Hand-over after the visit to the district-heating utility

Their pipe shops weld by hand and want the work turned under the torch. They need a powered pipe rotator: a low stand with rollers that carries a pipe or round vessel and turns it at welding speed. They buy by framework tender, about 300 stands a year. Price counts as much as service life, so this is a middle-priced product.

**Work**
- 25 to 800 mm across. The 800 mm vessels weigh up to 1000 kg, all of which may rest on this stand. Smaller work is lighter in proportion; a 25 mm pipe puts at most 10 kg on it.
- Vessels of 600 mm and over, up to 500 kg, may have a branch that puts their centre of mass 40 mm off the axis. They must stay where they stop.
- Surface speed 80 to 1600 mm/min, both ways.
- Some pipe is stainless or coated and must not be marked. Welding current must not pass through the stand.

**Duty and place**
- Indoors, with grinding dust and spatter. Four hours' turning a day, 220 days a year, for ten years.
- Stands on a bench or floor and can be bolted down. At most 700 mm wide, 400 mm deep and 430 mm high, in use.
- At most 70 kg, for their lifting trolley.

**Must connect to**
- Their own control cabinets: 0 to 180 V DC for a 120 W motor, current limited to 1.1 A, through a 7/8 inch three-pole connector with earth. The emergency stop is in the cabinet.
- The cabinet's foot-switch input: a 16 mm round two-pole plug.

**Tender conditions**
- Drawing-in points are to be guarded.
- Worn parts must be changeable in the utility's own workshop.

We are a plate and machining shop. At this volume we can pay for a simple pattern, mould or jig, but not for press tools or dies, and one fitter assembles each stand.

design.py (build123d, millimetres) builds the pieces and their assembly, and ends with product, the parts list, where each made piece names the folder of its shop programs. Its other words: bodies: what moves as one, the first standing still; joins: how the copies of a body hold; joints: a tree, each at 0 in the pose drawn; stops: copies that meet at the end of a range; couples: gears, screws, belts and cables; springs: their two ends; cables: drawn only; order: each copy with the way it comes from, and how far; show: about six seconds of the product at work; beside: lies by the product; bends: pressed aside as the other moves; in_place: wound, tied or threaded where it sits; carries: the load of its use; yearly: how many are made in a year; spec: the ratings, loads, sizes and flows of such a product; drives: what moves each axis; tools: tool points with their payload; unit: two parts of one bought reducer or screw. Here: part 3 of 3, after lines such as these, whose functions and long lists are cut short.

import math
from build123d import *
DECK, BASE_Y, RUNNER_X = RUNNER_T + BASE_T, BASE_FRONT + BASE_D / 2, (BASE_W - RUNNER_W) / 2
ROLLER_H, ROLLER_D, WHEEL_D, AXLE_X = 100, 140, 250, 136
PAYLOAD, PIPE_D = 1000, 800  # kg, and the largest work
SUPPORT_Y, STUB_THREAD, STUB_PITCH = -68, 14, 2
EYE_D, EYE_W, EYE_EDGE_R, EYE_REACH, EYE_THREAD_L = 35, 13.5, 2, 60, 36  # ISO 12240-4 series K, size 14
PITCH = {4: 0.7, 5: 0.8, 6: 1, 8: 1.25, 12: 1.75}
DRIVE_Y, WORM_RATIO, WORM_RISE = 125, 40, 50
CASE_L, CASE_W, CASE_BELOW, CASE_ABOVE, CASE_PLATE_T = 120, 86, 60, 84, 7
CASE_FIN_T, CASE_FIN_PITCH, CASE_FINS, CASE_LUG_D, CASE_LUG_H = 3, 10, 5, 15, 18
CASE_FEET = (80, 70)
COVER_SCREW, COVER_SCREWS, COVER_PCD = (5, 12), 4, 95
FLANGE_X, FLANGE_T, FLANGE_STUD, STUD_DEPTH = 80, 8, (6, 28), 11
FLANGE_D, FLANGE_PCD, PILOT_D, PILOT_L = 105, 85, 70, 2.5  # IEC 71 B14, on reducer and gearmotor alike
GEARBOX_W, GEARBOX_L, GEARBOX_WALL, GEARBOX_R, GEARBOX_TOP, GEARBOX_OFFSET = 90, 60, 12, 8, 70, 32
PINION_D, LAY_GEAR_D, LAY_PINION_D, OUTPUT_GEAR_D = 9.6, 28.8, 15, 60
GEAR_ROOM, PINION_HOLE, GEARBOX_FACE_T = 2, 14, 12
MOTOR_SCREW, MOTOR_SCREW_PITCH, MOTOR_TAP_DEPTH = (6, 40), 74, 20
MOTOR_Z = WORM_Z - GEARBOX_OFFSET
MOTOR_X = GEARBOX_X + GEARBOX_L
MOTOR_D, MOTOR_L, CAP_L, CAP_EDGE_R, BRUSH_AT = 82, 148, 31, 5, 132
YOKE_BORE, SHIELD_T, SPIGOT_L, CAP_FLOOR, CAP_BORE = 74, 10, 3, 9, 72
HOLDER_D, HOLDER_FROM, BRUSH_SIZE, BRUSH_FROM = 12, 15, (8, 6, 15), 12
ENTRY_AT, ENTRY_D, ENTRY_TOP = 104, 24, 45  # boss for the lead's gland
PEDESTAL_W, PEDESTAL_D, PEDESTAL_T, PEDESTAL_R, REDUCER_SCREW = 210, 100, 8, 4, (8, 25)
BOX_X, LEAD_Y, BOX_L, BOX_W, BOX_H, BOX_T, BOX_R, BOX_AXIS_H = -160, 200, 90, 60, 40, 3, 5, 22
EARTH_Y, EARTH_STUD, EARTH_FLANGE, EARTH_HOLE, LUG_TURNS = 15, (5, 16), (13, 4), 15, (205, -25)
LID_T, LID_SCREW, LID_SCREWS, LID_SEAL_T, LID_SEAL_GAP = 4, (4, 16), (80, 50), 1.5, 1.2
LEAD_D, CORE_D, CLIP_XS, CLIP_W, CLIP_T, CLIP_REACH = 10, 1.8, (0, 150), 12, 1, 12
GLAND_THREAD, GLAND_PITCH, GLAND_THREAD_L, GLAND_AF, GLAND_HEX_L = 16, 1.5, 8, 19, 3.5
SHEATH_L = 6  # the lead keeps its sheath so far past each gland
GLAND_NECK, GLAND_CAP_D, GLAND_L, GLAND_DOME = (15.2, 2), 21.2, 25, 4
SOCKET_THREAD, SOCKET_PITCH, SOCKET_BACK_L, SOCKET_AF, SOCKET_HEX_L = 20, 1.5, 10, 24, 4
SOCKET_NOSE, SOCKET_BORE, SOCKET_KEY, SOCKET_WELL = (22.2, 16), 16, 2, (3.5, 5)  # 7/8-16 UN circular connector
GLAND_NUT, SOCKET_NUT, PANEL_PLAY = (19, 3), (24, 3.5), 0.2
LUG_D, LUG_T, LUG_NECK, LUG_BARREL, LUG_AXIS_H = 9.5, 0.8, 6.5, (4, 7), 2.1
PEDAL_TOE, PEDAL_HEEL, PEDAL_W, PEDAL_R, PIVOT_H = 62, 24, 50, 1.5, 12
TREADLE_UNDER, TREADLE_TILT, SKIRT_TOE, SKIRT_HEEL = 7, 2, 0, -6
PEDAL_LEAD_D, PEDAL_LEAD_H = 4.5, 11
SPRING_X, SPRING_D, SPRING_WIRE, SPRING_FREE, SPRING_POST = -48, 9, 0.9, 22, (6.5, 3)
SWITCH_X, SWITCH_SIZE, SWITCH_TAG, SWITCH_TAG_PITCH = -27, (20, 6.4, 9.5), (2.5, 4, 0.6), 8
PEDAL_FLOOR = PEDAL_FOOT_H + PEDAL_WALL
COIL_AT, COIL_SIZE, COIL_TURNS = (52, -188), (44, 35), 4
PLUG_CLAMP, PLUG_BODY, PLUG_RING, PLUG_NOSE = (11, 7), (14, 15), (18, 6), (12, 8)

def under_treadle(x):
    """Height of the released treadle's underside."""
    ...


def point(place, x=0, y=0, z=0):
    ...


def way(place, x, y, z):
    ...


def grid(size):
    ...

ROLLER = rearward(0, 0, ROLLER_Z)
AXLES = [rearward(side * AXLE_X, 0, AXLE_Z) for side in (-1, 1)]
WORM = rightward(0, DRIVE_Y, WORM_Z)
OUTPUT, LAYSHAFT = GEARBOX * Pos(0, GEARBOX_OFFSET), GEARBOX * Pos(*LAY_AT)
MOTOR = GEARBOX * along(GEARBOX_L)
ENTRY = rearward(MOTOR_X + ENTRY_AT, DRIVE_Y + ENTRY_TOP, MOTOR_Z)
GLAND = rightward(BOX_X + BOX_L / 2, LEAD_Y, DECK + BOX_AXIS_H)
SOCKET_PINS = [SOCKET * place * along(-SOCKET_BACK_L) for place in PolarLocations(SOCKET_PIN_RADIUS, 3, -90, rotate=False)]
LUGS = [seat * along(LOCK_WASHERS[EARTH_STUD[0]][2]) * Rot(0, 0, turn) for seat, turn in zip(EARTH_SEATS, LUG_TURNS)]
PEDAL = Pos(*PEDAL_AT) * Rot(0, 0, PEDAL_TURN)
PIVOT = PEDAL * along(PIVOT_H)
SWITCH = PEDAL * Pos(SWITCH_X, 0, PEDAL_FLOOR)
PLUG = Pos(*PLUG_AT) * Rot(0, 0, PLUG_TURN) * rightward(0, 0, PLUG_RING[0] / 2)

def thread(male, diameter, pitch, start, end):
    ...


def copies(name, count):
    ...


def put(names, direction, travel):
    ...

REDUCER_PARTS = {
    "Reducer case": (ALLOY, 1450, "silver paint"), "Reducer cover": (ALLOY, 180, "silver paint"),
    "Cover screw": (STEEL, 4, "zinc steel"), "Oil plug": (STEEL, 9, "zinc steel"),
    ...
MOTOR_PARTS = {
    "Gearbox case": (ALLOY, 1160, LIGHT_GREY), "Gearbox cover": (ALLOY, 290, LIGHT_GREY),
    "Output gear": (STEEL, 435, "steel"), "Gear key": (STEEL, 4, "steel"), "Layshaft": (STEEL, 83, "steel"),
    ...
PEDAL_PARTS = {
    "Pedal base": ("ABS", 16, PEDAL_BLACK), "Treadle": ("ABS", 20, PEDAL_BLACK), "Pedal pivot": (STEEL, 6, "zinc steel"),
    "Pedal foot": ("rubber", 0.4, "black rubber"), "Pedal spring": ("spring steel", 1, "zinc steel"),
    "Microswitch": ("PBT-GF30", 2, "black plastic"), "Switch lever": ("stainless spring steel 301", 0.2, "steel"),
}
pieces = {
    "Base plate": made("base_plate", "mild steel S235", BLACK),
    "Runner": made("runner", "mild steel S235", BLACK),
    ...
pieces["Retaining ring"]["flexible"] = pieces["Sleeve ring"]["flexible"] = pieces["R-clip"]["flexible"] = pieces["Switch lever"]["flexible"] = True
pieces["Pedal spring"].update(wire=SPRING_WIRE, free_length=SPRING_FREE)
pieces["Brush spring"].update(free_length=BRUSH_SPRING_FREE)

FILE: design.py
pieces["Rod end"]["threads"] = [thread(True, STUB_THREAD, STUB_PITCH, (0, 0, EYE_THREAD_L - EYE_REACH), (0, 0, -EYE_REACH))]
pieces["Earth stud"]["threads"] = [
    thread(True, EARTH_STUD[0], PITCH[EARTH_STUD[0]], (0, 0, EARTH_FLANGE[1]), (0, 0, EARTH_FLANGE[1] + EARTH_STUD[1]))]
pieces["Cable gland"]["threads"] = [thread(True, GLAND_THREAD, GLAND_PITCH, (0, 0, 0), (0, 0, -GLAND_THREAD_L))]
pieces["Gland nut"]["threads"] = [thread(False, GLAND_THREAD, GLAND_PITCH, (0, 0, 0), (0, 0, GLAND_NUT[1]))]
pieces["Motor socket"]["threads"] = [thread(True, SOCKET_THREAD, SOCKET_PITCH, (0, 0, 0), (0, 0, -SOCKET_BACK_L))]
pieces["Socket nut"]["threads"] = [thread(False, SOCKET_THREAD, SOCKET_PITCH, (0, 0, 0), (0, 0, SOCKET_NUT[1]))]
pieces["Socket box"]["threads"] = [thread(False, LID_SCREW[0], PITCH[LID_SCREW[0]], (x, y, BOX_H), (x, y, BOX_H - LID_SCREW[1]))
                                   for x, y in grid(LID_SCREWS)]
pieces["Motor yoke"]["threads"] = [thread(False, GLAND_THREAD, GLAND_PITCH, (ENTRY_TOP, 0, ENTRY_AT), (YOKE_BORE / 2, 0, ENTRY_AT))]
pieces["Reducer case"]["threads"] = [
    thread(False, REDUCER_SCREW[0], PITCH[REDUCER_SCREW[0]], (-CASE_BELOW, y, z), (CASE_LUG_H - CASE_BELOW, y, z)) for y, z in grid(CASE_FEET)]
pieces["Gearbox case"]["threads"] = [
    *(thread(False, FLANGE_STUD[0], PITCH[FLANGE_STUD[0]], point(hole, 0, GEARBOX_OFFSET, -GEARBOX_FACE_T), point(hole, 0, GEARBOX_OFFSET))
      for hole in PolarLocations(FLANGE_PCD / 2, 4, 45, rotate=False)),
    *(thread(False, MOTOR_SCREW[0], PITCH[MOTOR_SCREW[0]], (x, y, GEARBOX_L - GEARBOX_WALL), (x, y, GEARBOX_L - GEARBOX_WALL - MOTOR_TAP_DEPTH))
      for x, y in grid((MOTOR_SCREW_PITCH, MOTOR_SCREW_PITCH))),
]

COUNTS = {"Cover screw": COVER_SCREWS, "Pedal foot": 4, **dict.fromkeys((
    "Output bearing outer", "Output bearing inner", "Output seal", "Gear bearing outer", "Gear bearing inner", "Layshaft bearing outer",
    "Layshaft bearing inner", "Magnet", "Tie bolt", "Brush holder", "Brush", "Brush spring", "Brush cap"), 2)}
reducer_copies, motor_copies, pedal_copies = ([copy for part in parts for copy in copies(part, COUNTS.get(part, 1))]
                                              for parts in (REDUCER_PARTS, MOTOR_PARTS, PEDAL_PARTS))
foot_welds = [*copies("Left weld", 2), *copies("Right weld", 2)]
ABOVE, BELOW, FRONT, REAR, LEFT, RIGHT = (0, 0, 1), (0, 0, -1), (0, -1, 0), (0, 1, 0), (-1, 0, 0), (1, 0, 0)


def wheel_steps(n):
    front, rear = 2 * n - 1, 2 * n
    return [
        {"group": f"wheel {n}", "steps": [
            {"put": [f"Wheel core-{n}"]},
            {"put": [f"Tyre-{n}"], "in_place": "poured"},
            put([f"Wheel bearing outer-{rear}", f"Wheel bearing inner-{rear}"], REAR, 30),
            put([f"Bearing sleeve-{n}"], FRONT, 80),
            put([f"Wheel bearing outer-{front}", f"Wheel bearing inner-{front}"], FRONT, 30),
            put([f"Sleeve ring-{front}"], FRONT, 15),
            put([f"Sleeve ring-{rear}"], REAR, 15)]},
        put([f"@wheel {n}"], ABOVE, 200),
        put([f"Axle pin-{n}"], FRONT, 120),
        put([f"Pin washer-{n}"], REAR, 22),
        put([f"R-clip-{n}"], ABOVE, 60),
    ]


def pipe_load(n, side):
    """The largest pipe, at full weight, presses on a tyre along the line to its axle."""
    lean = math.asin(2 * AXLE_X / (WHEEL_D + PIPE_D))
    push = Vector(side * math.sin(lean), 0, -math.cos(lean))
    return {"on": [f"Tyre-{n}"], "newtons": round(PAYLOAD * 9.81 / 2 / math.cos(lean)), "way": list(push),
            "at": list(AXLES[n - 1].position - push * WHEEL_D / 2)}


def cable(diameter, finish, *through):
    return {"d": diameter, "finish": finish, "through": [["frame", point(place, *at), way(place, *heading)] for place, at, heading in through]}


def pedal_coil():
    """The lead lies in a flat spiral, from the outer turn inward, and ends on the left."""
    (x, y), (wide, deep), points = COIL_AT, COIL_SIZE, []
    for k in range(8 * COIL_TURNS - 1):
        angle, shrink = math.radians(45 * k - 90), (PEDAL_LEAD_D + 0.1) * k / 8
        a, b = wide - shrink, deep - shrink
        points.append((Pos(x, y), (a * math.cos(angle), b * math.sin(angle), PEDAL_LEAD_D / 2), (-a * math.sin(angle), b * math.cos(angle), 0)))
    return points

CLIP_Z = DECK + CLIP_T + LEAD_D / 2
GLAND_MOUTH = -GLAND_THREAD_L - SHEATH_L
YOKE_MOUTH = ENTRY_TOP + GLAND_MOUTH
LUG_END = LUG_NECK + LUG_BARREL[1]
TAG_END = SWITCH_SIZE[1] / 2 + SWITCH_TAG[1]

product = {
    "name": "Welding rotator, 1000 kg",
    "yearly": 300,
    "pieces": pieces,
    "bodies": {
        "frame": ["Base plate-1"],
        "roller": ["Drive roller-1", "Drive shaft-1", *copies("Shaft key", 2), "Set screw-1", "Rod end ball-1", "Shaft washer-1", "Lock nut-1",
                   "Support washer-1", "Retaining ring-1", "Hollow shaft-1", "Worm wheel-1", *copies("Output bearing inner", 2)],
        "left wheel": ["Wheel core-1", "Tyre-1", "Wheel bearing outer-1", "Wheel bearing outer-2"],
        "right wheel": ["Wheel core-2", "Tyre-2", "Wheel bearing outer-3", "Wheel bearing outer-4"],
        "worm": ["Worm-1", "Input bearing inner-1", "Tail bearing inner-1"],
        "output gear": ["Output gear-1", "Gear key-1", *copies("Gear bearing inner", 2)],
        "layshaft": ["Layshaft-1", *copies("Layshaft bearing inner", 2)],
        "armature": ["Armature-1", "Winding-1", "Commutator-1", "Front bearing inner-1", "Rear bearing inner-1"],
        "treadle": ["Treadle-1"],
    },
    "joins": [
        # MAG welds; the tie bar's ends are plug welded and ground flush. Only the beads on the deck and the post's are drawn
        *([part, "Base plate-1", "weld"] for part in (*copies("Runner", 2), "Front upright-1", "Rear upright-1", *copies("End rib", 4))),
        *([f"End rib-{k + 1}", ("Front upright-1", "Rear upright-1")[k % 2], "weld"] for k in range(4)),
        *(["Tie bar-1", upright, "weld"] for upright in ("Front upright-1", "Rear upright-1")),
        *([bead, "Base plate-1", "weld"] for bead in foot_welds),
        *([part, "Post foot-1", "weld"] for part in ("Post-1", "Post weld-1")),
        ["Earth stud-1", "Base plate-1", "weld"],  # drawn-arc stud weld
        *([f"R-clip-{n}", f"Axle pin-{n}", "clamp"] for n in (1, 2)),
        ["Rating plate-1", "Front upright-1", "glue"],
        *([f"Hole plug-{k + 1}", ("Front upright-1", "Rear upright-1")[k // 2], "press"] for k in range(4)),
        ["Socket insert-1", "Motor socket-1", "press"],
        *([f"Tyre-{n}", f"Wheel core-{n}", "overmould"] for n in (1, 2)),
        *([f"Wheel bearing outer-{k + 1}", f"Wheel core-{k // 2 + 1}", "press"] for k in range(4)),
    ],
    "joints": [
        {"name": "roller", "type": "hinge", "on": "frame", "moves": "roller", "at": point(ROLLER), "axis": REAR},
        {"name": "left wheel", "type": "hinge", "on": "frame", "moves": "left wheel", "at": point(AXLES[0]), "axis": REAR},
        {"name": "right wheel", "type": "hinge", "on": "frame", "moves": "right wheel", "at": point(AXLES[1]), "axis": REAR},
        {"name": "worm", "type": "hinge", "on": "frame", "moves": "worm", "at": point(WORM), "axis": RIGHT},
        {"name": "output gear", "type": "hinge", "on": "frame", "moves": "output gear", "at": point(OUTPUT, z=GEARBOX_L / 2), "axis": RIGHT},
        {"name": "layshaft", "type": "hinge", "on": "frame", "moves": "layshaft", "at": point(LAYSHAFT, z=GEARBOX_L / 2), "axis": RIGHT},
        {"name": "armature", "type": "hinge", "on": "frame", "moves": "armature", "at": point(MOTOR, z=MOTOR_L / 2), "axis": RIGHT},
        {"name": "treadle", "type": "hinge", "on": "frame", "moves": "treadle", "at": point(PIVOT), "axis": way(PEDAL, 0, -1, 0),
         "range": [0, 2 * TREADLE_TILT]},
    ],
    "stops": [{"joint": "treadle", "at": end, "between": ["Treadle-1", "Pedal base-1"]} for end in (0, 2 * TREADLE_TILT)],
    "springs": [{"copy": "Pedal spring-1", "from": ["frame", point(PEDAL, SPRING_X, 0, PEDAL_FLOOR)],
                 "to": ["treadle", point(PEDAL, SPRING_X, 0, under_treadle(SPRING_X + SPRING_D / 2))]}],
    "bends": [["Switch lever-1", "Treadle-1"]],
    # The nips of the tyres with roller and work, and the spokes past the uprights' edges, have no guard; the drive stops when the pedal is let go.
    "couples": [
        {"follows": "left wheel", "drive": "roller", "between": ["Tyre-1", "Drive roller-1"], "friction": True},
        {"follows": "right wheel", "drive": "roller", "between": ["Tyre-2", "Drive roller-1"], "friction": True},
        {"follows": "worm", "drive": "roller", "ratio": WORM_RATIO, "between": ["Worm-1", "Worm wheel-1"], "unit": True},
        {"follows": "output gear", "drive": "worm", "ratio": 1, "between": ["Gear key-1", "Worm-1"]},
        {"follows": "layshaft", "drive": "output gear", "ratio": -OUTPUT_GEAR_D / LAY_PINION_D, "between": ["Layshaft-1", "Output gear-1"], "unit": True},
        {"follows": "armature", "drive": "layshaft", "ratio": -LAY_GEAR_D / PINION_D, "between": ["Armature-1", "Layshaft-1"], "unit": True},
    ],
    # 0.64 N m x 480 x 0.35 efficiency at the roller; 125% at the current limit. 3.75 rpm is 1650 mm/min on the work, trimmed to 1600.
    # Rolling the full load takes about 0.4 kN at the roller's rim, 30 N m. At a friction of 0.5 each nip carries
    # 88 N m, and 72 at the least squeeze. The work couples the wheels, so both nips share its torque, and the current limit
    # acts before the roller slips; a wheel that is caught alone slips instead.
    # There is no brake: the worm and the motor's gearbox hold the load.
    "drives": [{"joint": "roller", "by": ["Motor yoke-1", "Armature-1"], "rated": 105, "peak": 130, "speed": 22.5, "brake": False}],
    "tools": [{"on": f"Tyre-{n + 1}", "at": point(axle), "payload_kg": PAYLOAD / 2} for n, axle in enumerate(AXLES)],
    "carries": [pipe_load(n, side) for n, side in ((1, -1), (2, 1))],
    # The control box is a cabinet of its own and is left out. It takes 230 V, 50/60 Hz through a fuse, the main switch and the
    # emergency stop's relay, which cuts its speed board and so the only drive
    # Armature rail: 0 to 180 V DC from the speed board and reversing switch, 0.9 A, limited to 1.1 A; socket pins 2 and 3,
    #   brown and blue cores of the 3 x 0.75 mm2 motor lead, to the two brush holders. The lead runs in jacketed steel conduit,
    #   is clamped by a gland at each end, and hangs in a loop that lets the drive down on its jacks.
    # Earth: socket pin 1, which makes first and breaks last, to the lower lug on the frame's welded earth stud; from the upper lug
    #   by the lead's third core to the motor's yoke. Each lug has a serrated washer under it and a nut of its own, all on bare metal.
    #   The unpainted box and its lid are bonded by their plated screws, which go dry into bare threads.
    # Pedal input: 12 V, 10 mA, isolated; GX16 plug, 2 x 0.5 mm2 lead, common and open contacts of the microswitch.
    # There is no brake, encoder, sensor or fan: speed is regulated from the armature voltage.
    "cables": [
        cable(LEAD_D, "black rubber",
              (ENTRY, (0, 0, GLAND_MOUTH), ABOVE), (ENTRY, (0, 0, GLAND_L + 2), ABOVE),
              (Pos(), (MOTOR_X + ENTRY_AT - 8, LEAD_Y + 36, MOTOR_Z - 42), (-0.4, 0, -1)),
              (Pos(), (CLIP_XS[1] + 12, LEAD_Y, CLIP_Z), LEFT),
              *((Pos(), (x, LEAD_Y, CLIP_Z), LEFT) for x in reversed(CLIP_XS)), (Pos(), (CLIP_XS[0] - 12, LEAD_Y, CLIP_Z), LEFT),
              (GLAND, (0, 0, GLAND_L + 4), BELOW), (GLAND, (0, 0, GLAND_MOUTH), BELOW)),
        *(cable(CORE_D, colour, (GLAND, (side * CORE_D * 0.6, 1, GLAND_MOUTH), BELOW), (pin, (0, 0, -SOCKET_WELL[1] - 2), ABOVE), (pin, (), ABOVE))
          for colour, side, pin in (("brown plastic", -1, SOCKET_PINS[1]), ("blue plastic", 1, SOCKET_PINS[2]))),
        cable(CORE_D, "green plastic", (GLAND, (0, -1, GLAND_MOUTH), BELOW), (LUGS[1], (LUG_END, 0, LUG_AXIS_H), LEFT)),
        cable(CORE_D, "green plastic", (LUGS[0], (LUG_END, 0, LUG_AXIS_H), RIGHT),
              (SOCKET_PINS[0], (0, 0, -SOCKET_WELL[1] - 2), ABOVE), (SOCKET_PINS[0], (), ABOVE)),
        cable(CORE_D, "brown plastic", (MOTOR, (YOKE_MOUTH, 0, ENTRY_AT + 2), LEFT), (MOTOR, (22, 0, BRUSH_AT - HOLDER_D / 2), ABOVE)),
        cable(CORE_D, "blue plastic", (MOTOR, (YOKE_MOUTH, 1, ENTRY_AT + 1), LEFT), (MOTOR, (0, 20, ENTRY_AT + 5), LEFT),
              (MOTOR, (-22, 0, BRUSH_AT - HOLDER_D / 2), ABOVE)),
        cable(CORE_D, "green plastic", (MOTOR, (YOKE_MOUTH, -1, ENTRY_AT + 1), LEFT), (MOTOR, (22, -14, ENTRY_AT + 3), FRONT),
              (MOTOR, (YOKE_BORE / 2 * math.cos(math.radians(50)), -YOKE_BORE / 2 * math.sin(math.radians(50)), ENTRY_AT + 3), (0.3, -1, 0))),
        cable(PEDAL_LEAD_D, "#2a2b2f rubber",
              (PEDAL, (PEDAL_HEEL - 12, 0, PEDAL_LEAD_H), RIGHT), (PEDAL, (PEDAL_HEEL + 3, 0, PEDAL_LEAD_H), RIGHT),
              (Pos(), (COIL_AT[0] - 34, COIL_AT[1] - COIL_SIZE[1] + 9, PEDAL_LEAD_D), (1, -0.5, -0.15)), *pedal_coil(),
              (PLUG, (0, 0, -6), ABOVE), (PLUG, (0, 0, PLUG_CLAMP[1] + PLUG_BODY[1] - 2), ABOVE)),
        *(cable(CORE_D - 0.6, colour, (PEDAL, (PEDAL_HEEL - 12, side, PEDAL_LEAD_H), LEFT), (PEDAL, (0, 8 + side, PEDAL_FLOOR + 2), (-1, 0.6, 0)),
                (SWITCH, (x + 7, TAG_END + 7 + side, SWITCH_SIZE[2] / 2), LEFT), (SWITCH, (x, TAG_END, SWITCH_SIZE[2] / 2), FRONT))
          for colour, side, x in (("brown plastic", -1, SWITCH_TAG_PITCH), ("blue plastic", 1, 0))),
    ],
    "order": [
        {"put": ["Base plate-1"]},
        put(copies("Runner", 2), BELOW, 20),
        {"group": "uprights", "steps": [{"put": ["Rear upright-1"]}, put(["Tie bar-1"], FRONT, 20), put(["Front upright-1"], FRONT, 20)]},
        put(["@uprights"], ABOVE, 30),
        put(["End rib-1", "End rib-3"], FRONT, 50),
        put(["End rib-2", "End rib-4"], ABOVE, 280),
        {"put": foot_welds, "in_place": "poured"},
        put(["Earth stud-1"], ABOVE, 20),
        put(copies("Hole plug", 2), FRONT, 20),
        put(copies("Hole plug", 4)[2:], REAR, 20),
        {"group": "support", "steps": [
            {"put": ["Post foot-1"]},
            put(["Post-1"], ABOVE, 20),
            {"put": ["Post weld-1"], "in_place": "poured"},
            put(["Rod end-1", "Rod end ball-1"], ABOVE, 30)]},
        {"group": "drive", "steps": [
            {"put": reducer_copies},
            put(["Pedestal-1"], BELOW, 30),
            put(copies("Pedestal washer", 4), BELOW, 50),
            put(copies("Reducer screw", 4), BELOW, 60),
            {"group": "motor", "steps": [
                {"put": motor_copies},
                put(copies("Motor washer", 4), RIGHT, 160),
                put(copies("Motor screw", 4), RIGHT, 180),
                put(copies("Flange stud", 4), LEFT, 20),
                put(["Cable gland-2"], REAR, 20)]},
            put(["@motor"], RIGHT, 60),
            *({"put": [name], "path": [[-12, 0, 0], [0, side * 40, 0]]}
              for names in (copies("Motor washer", 8)[4:], copies("Flange nut", 4)) for name, side in zip(names, (1, -1, -1, 1))),
            {"group": "roller", "steps": [
                {"put": ["Drive shaft-1"]},
                put(copies("Shaft key", 2), BELOW, 20),
                put(["Drive roller-1"], FRONT, 160),
                put(["Set screw-1"], BELOW, 60)]},
            put(["@roller"], FRONT, 130),
            put(["Support washer-1"], REAR, 15),
            put(["Retaining ring-1"], REAR, 15)]},
        # The jack bolts go into the base with thread locker, and their jam nuts are tightened to 30 N m. The other nuts stay slack,
        # and the lower ones run down, until the wheels are pinned; the foot's screws are tightened once the roller lies on both tyres.
        put(copies("Jack bolt", 2), ABOVE, 30),
        put(copies("Jam nut", 2), BELOW, 20),
        *(put(names, ABOVE, 75) for names in (
            copies("Jack nut", 2), copies("Spherical washer", 2), copies("Conical seat", 2),
            copies("Conical seat", 4)[2:], copies("Spherical washer", 4)[2:], copies("Stop nut", 2))),
        put(["@drive"], REAR, 360),
        put(["@support"], FRONT, 70),
        put(copies("Foot washer", 2), ABOVE, 20),
        put(copies("Foot screw", 2), ABOVE, 30),
        put(["Shaft washer-1"], FRONT, 30),
        put(["Lock nut-1"], FRONT, 30),
        *wheel_steps(1),
        *wheel_steps(2),
        {"group": "box", "steps": [
            {"put": ["Socket box-1"]},
            put(["Cable gland-1"], RIGHT, 20),
            put(["Gland nut-1"], LEFT, 15),
            put(["Motor socket-1", "Socket insert-1", "Earth pin-1", *copies("Socket pin", 2)], LEFT, 25),
            put(["Socket nut-1"], RIGHT, 20),
            put(["Floor seal-1"], BELOW, 10)]},
        put(["@box"], ABOVE, 60),
        *(put(copies(name, 2), ABOVE, 60) for name in ("Box washer", "Box screw")),
        *(put([f"{name}-{n}"], ABOVE, 60) for n in (1, 2) for name in ("Earth washer", "Earth lug", "Lug washer", "Earth nut")),
        put(["Lid seal-1"], ABOVE, 20),
        put(["Box lid-1"], ABOVE, 20),
        put(copies("Lid screw", 4), ABOVE, 30),
        put(copies("Cable clip", 2), ABOVE, 20),
        put(copies("Clip washer", 2), ABOVE, 20),
        put(copies("Clip screw", 2), ABOVE, 20),
        put(["Rating plate-1"], FRONT, 20),
        put(pedal_copies, ABOVE, 40),
        put(["Plug shell-1", "Plug insert-1"], ABOVE, 40),
    ],
    "beside": [*pedal_copies, "Plug shell-1", "Plug insert-1"],
    "show": [
        {"move": {"treadle": 2 * TREADLE_TILT}, "seconds": 0.3},
        {"move": {"roller": 360}, "seconds": 3.2, "steady": True},
        {"move": {"treadle": 0}, "seconds": 0.3},
        {"move": {"treadle": 2 * TREADLE_TILT}, "seconds": 0.3},
        {"move": {"roller": 180}, "seconds": 1.6, "steady": True},
        {"move": {"treadle": 0}, "seconds": 0.3},
    ],
    "spec": {"grams": 60300, "volts": 180, "watts": 120, "loads": [{"joint": "roller", "newton_metres": 105}]},
}
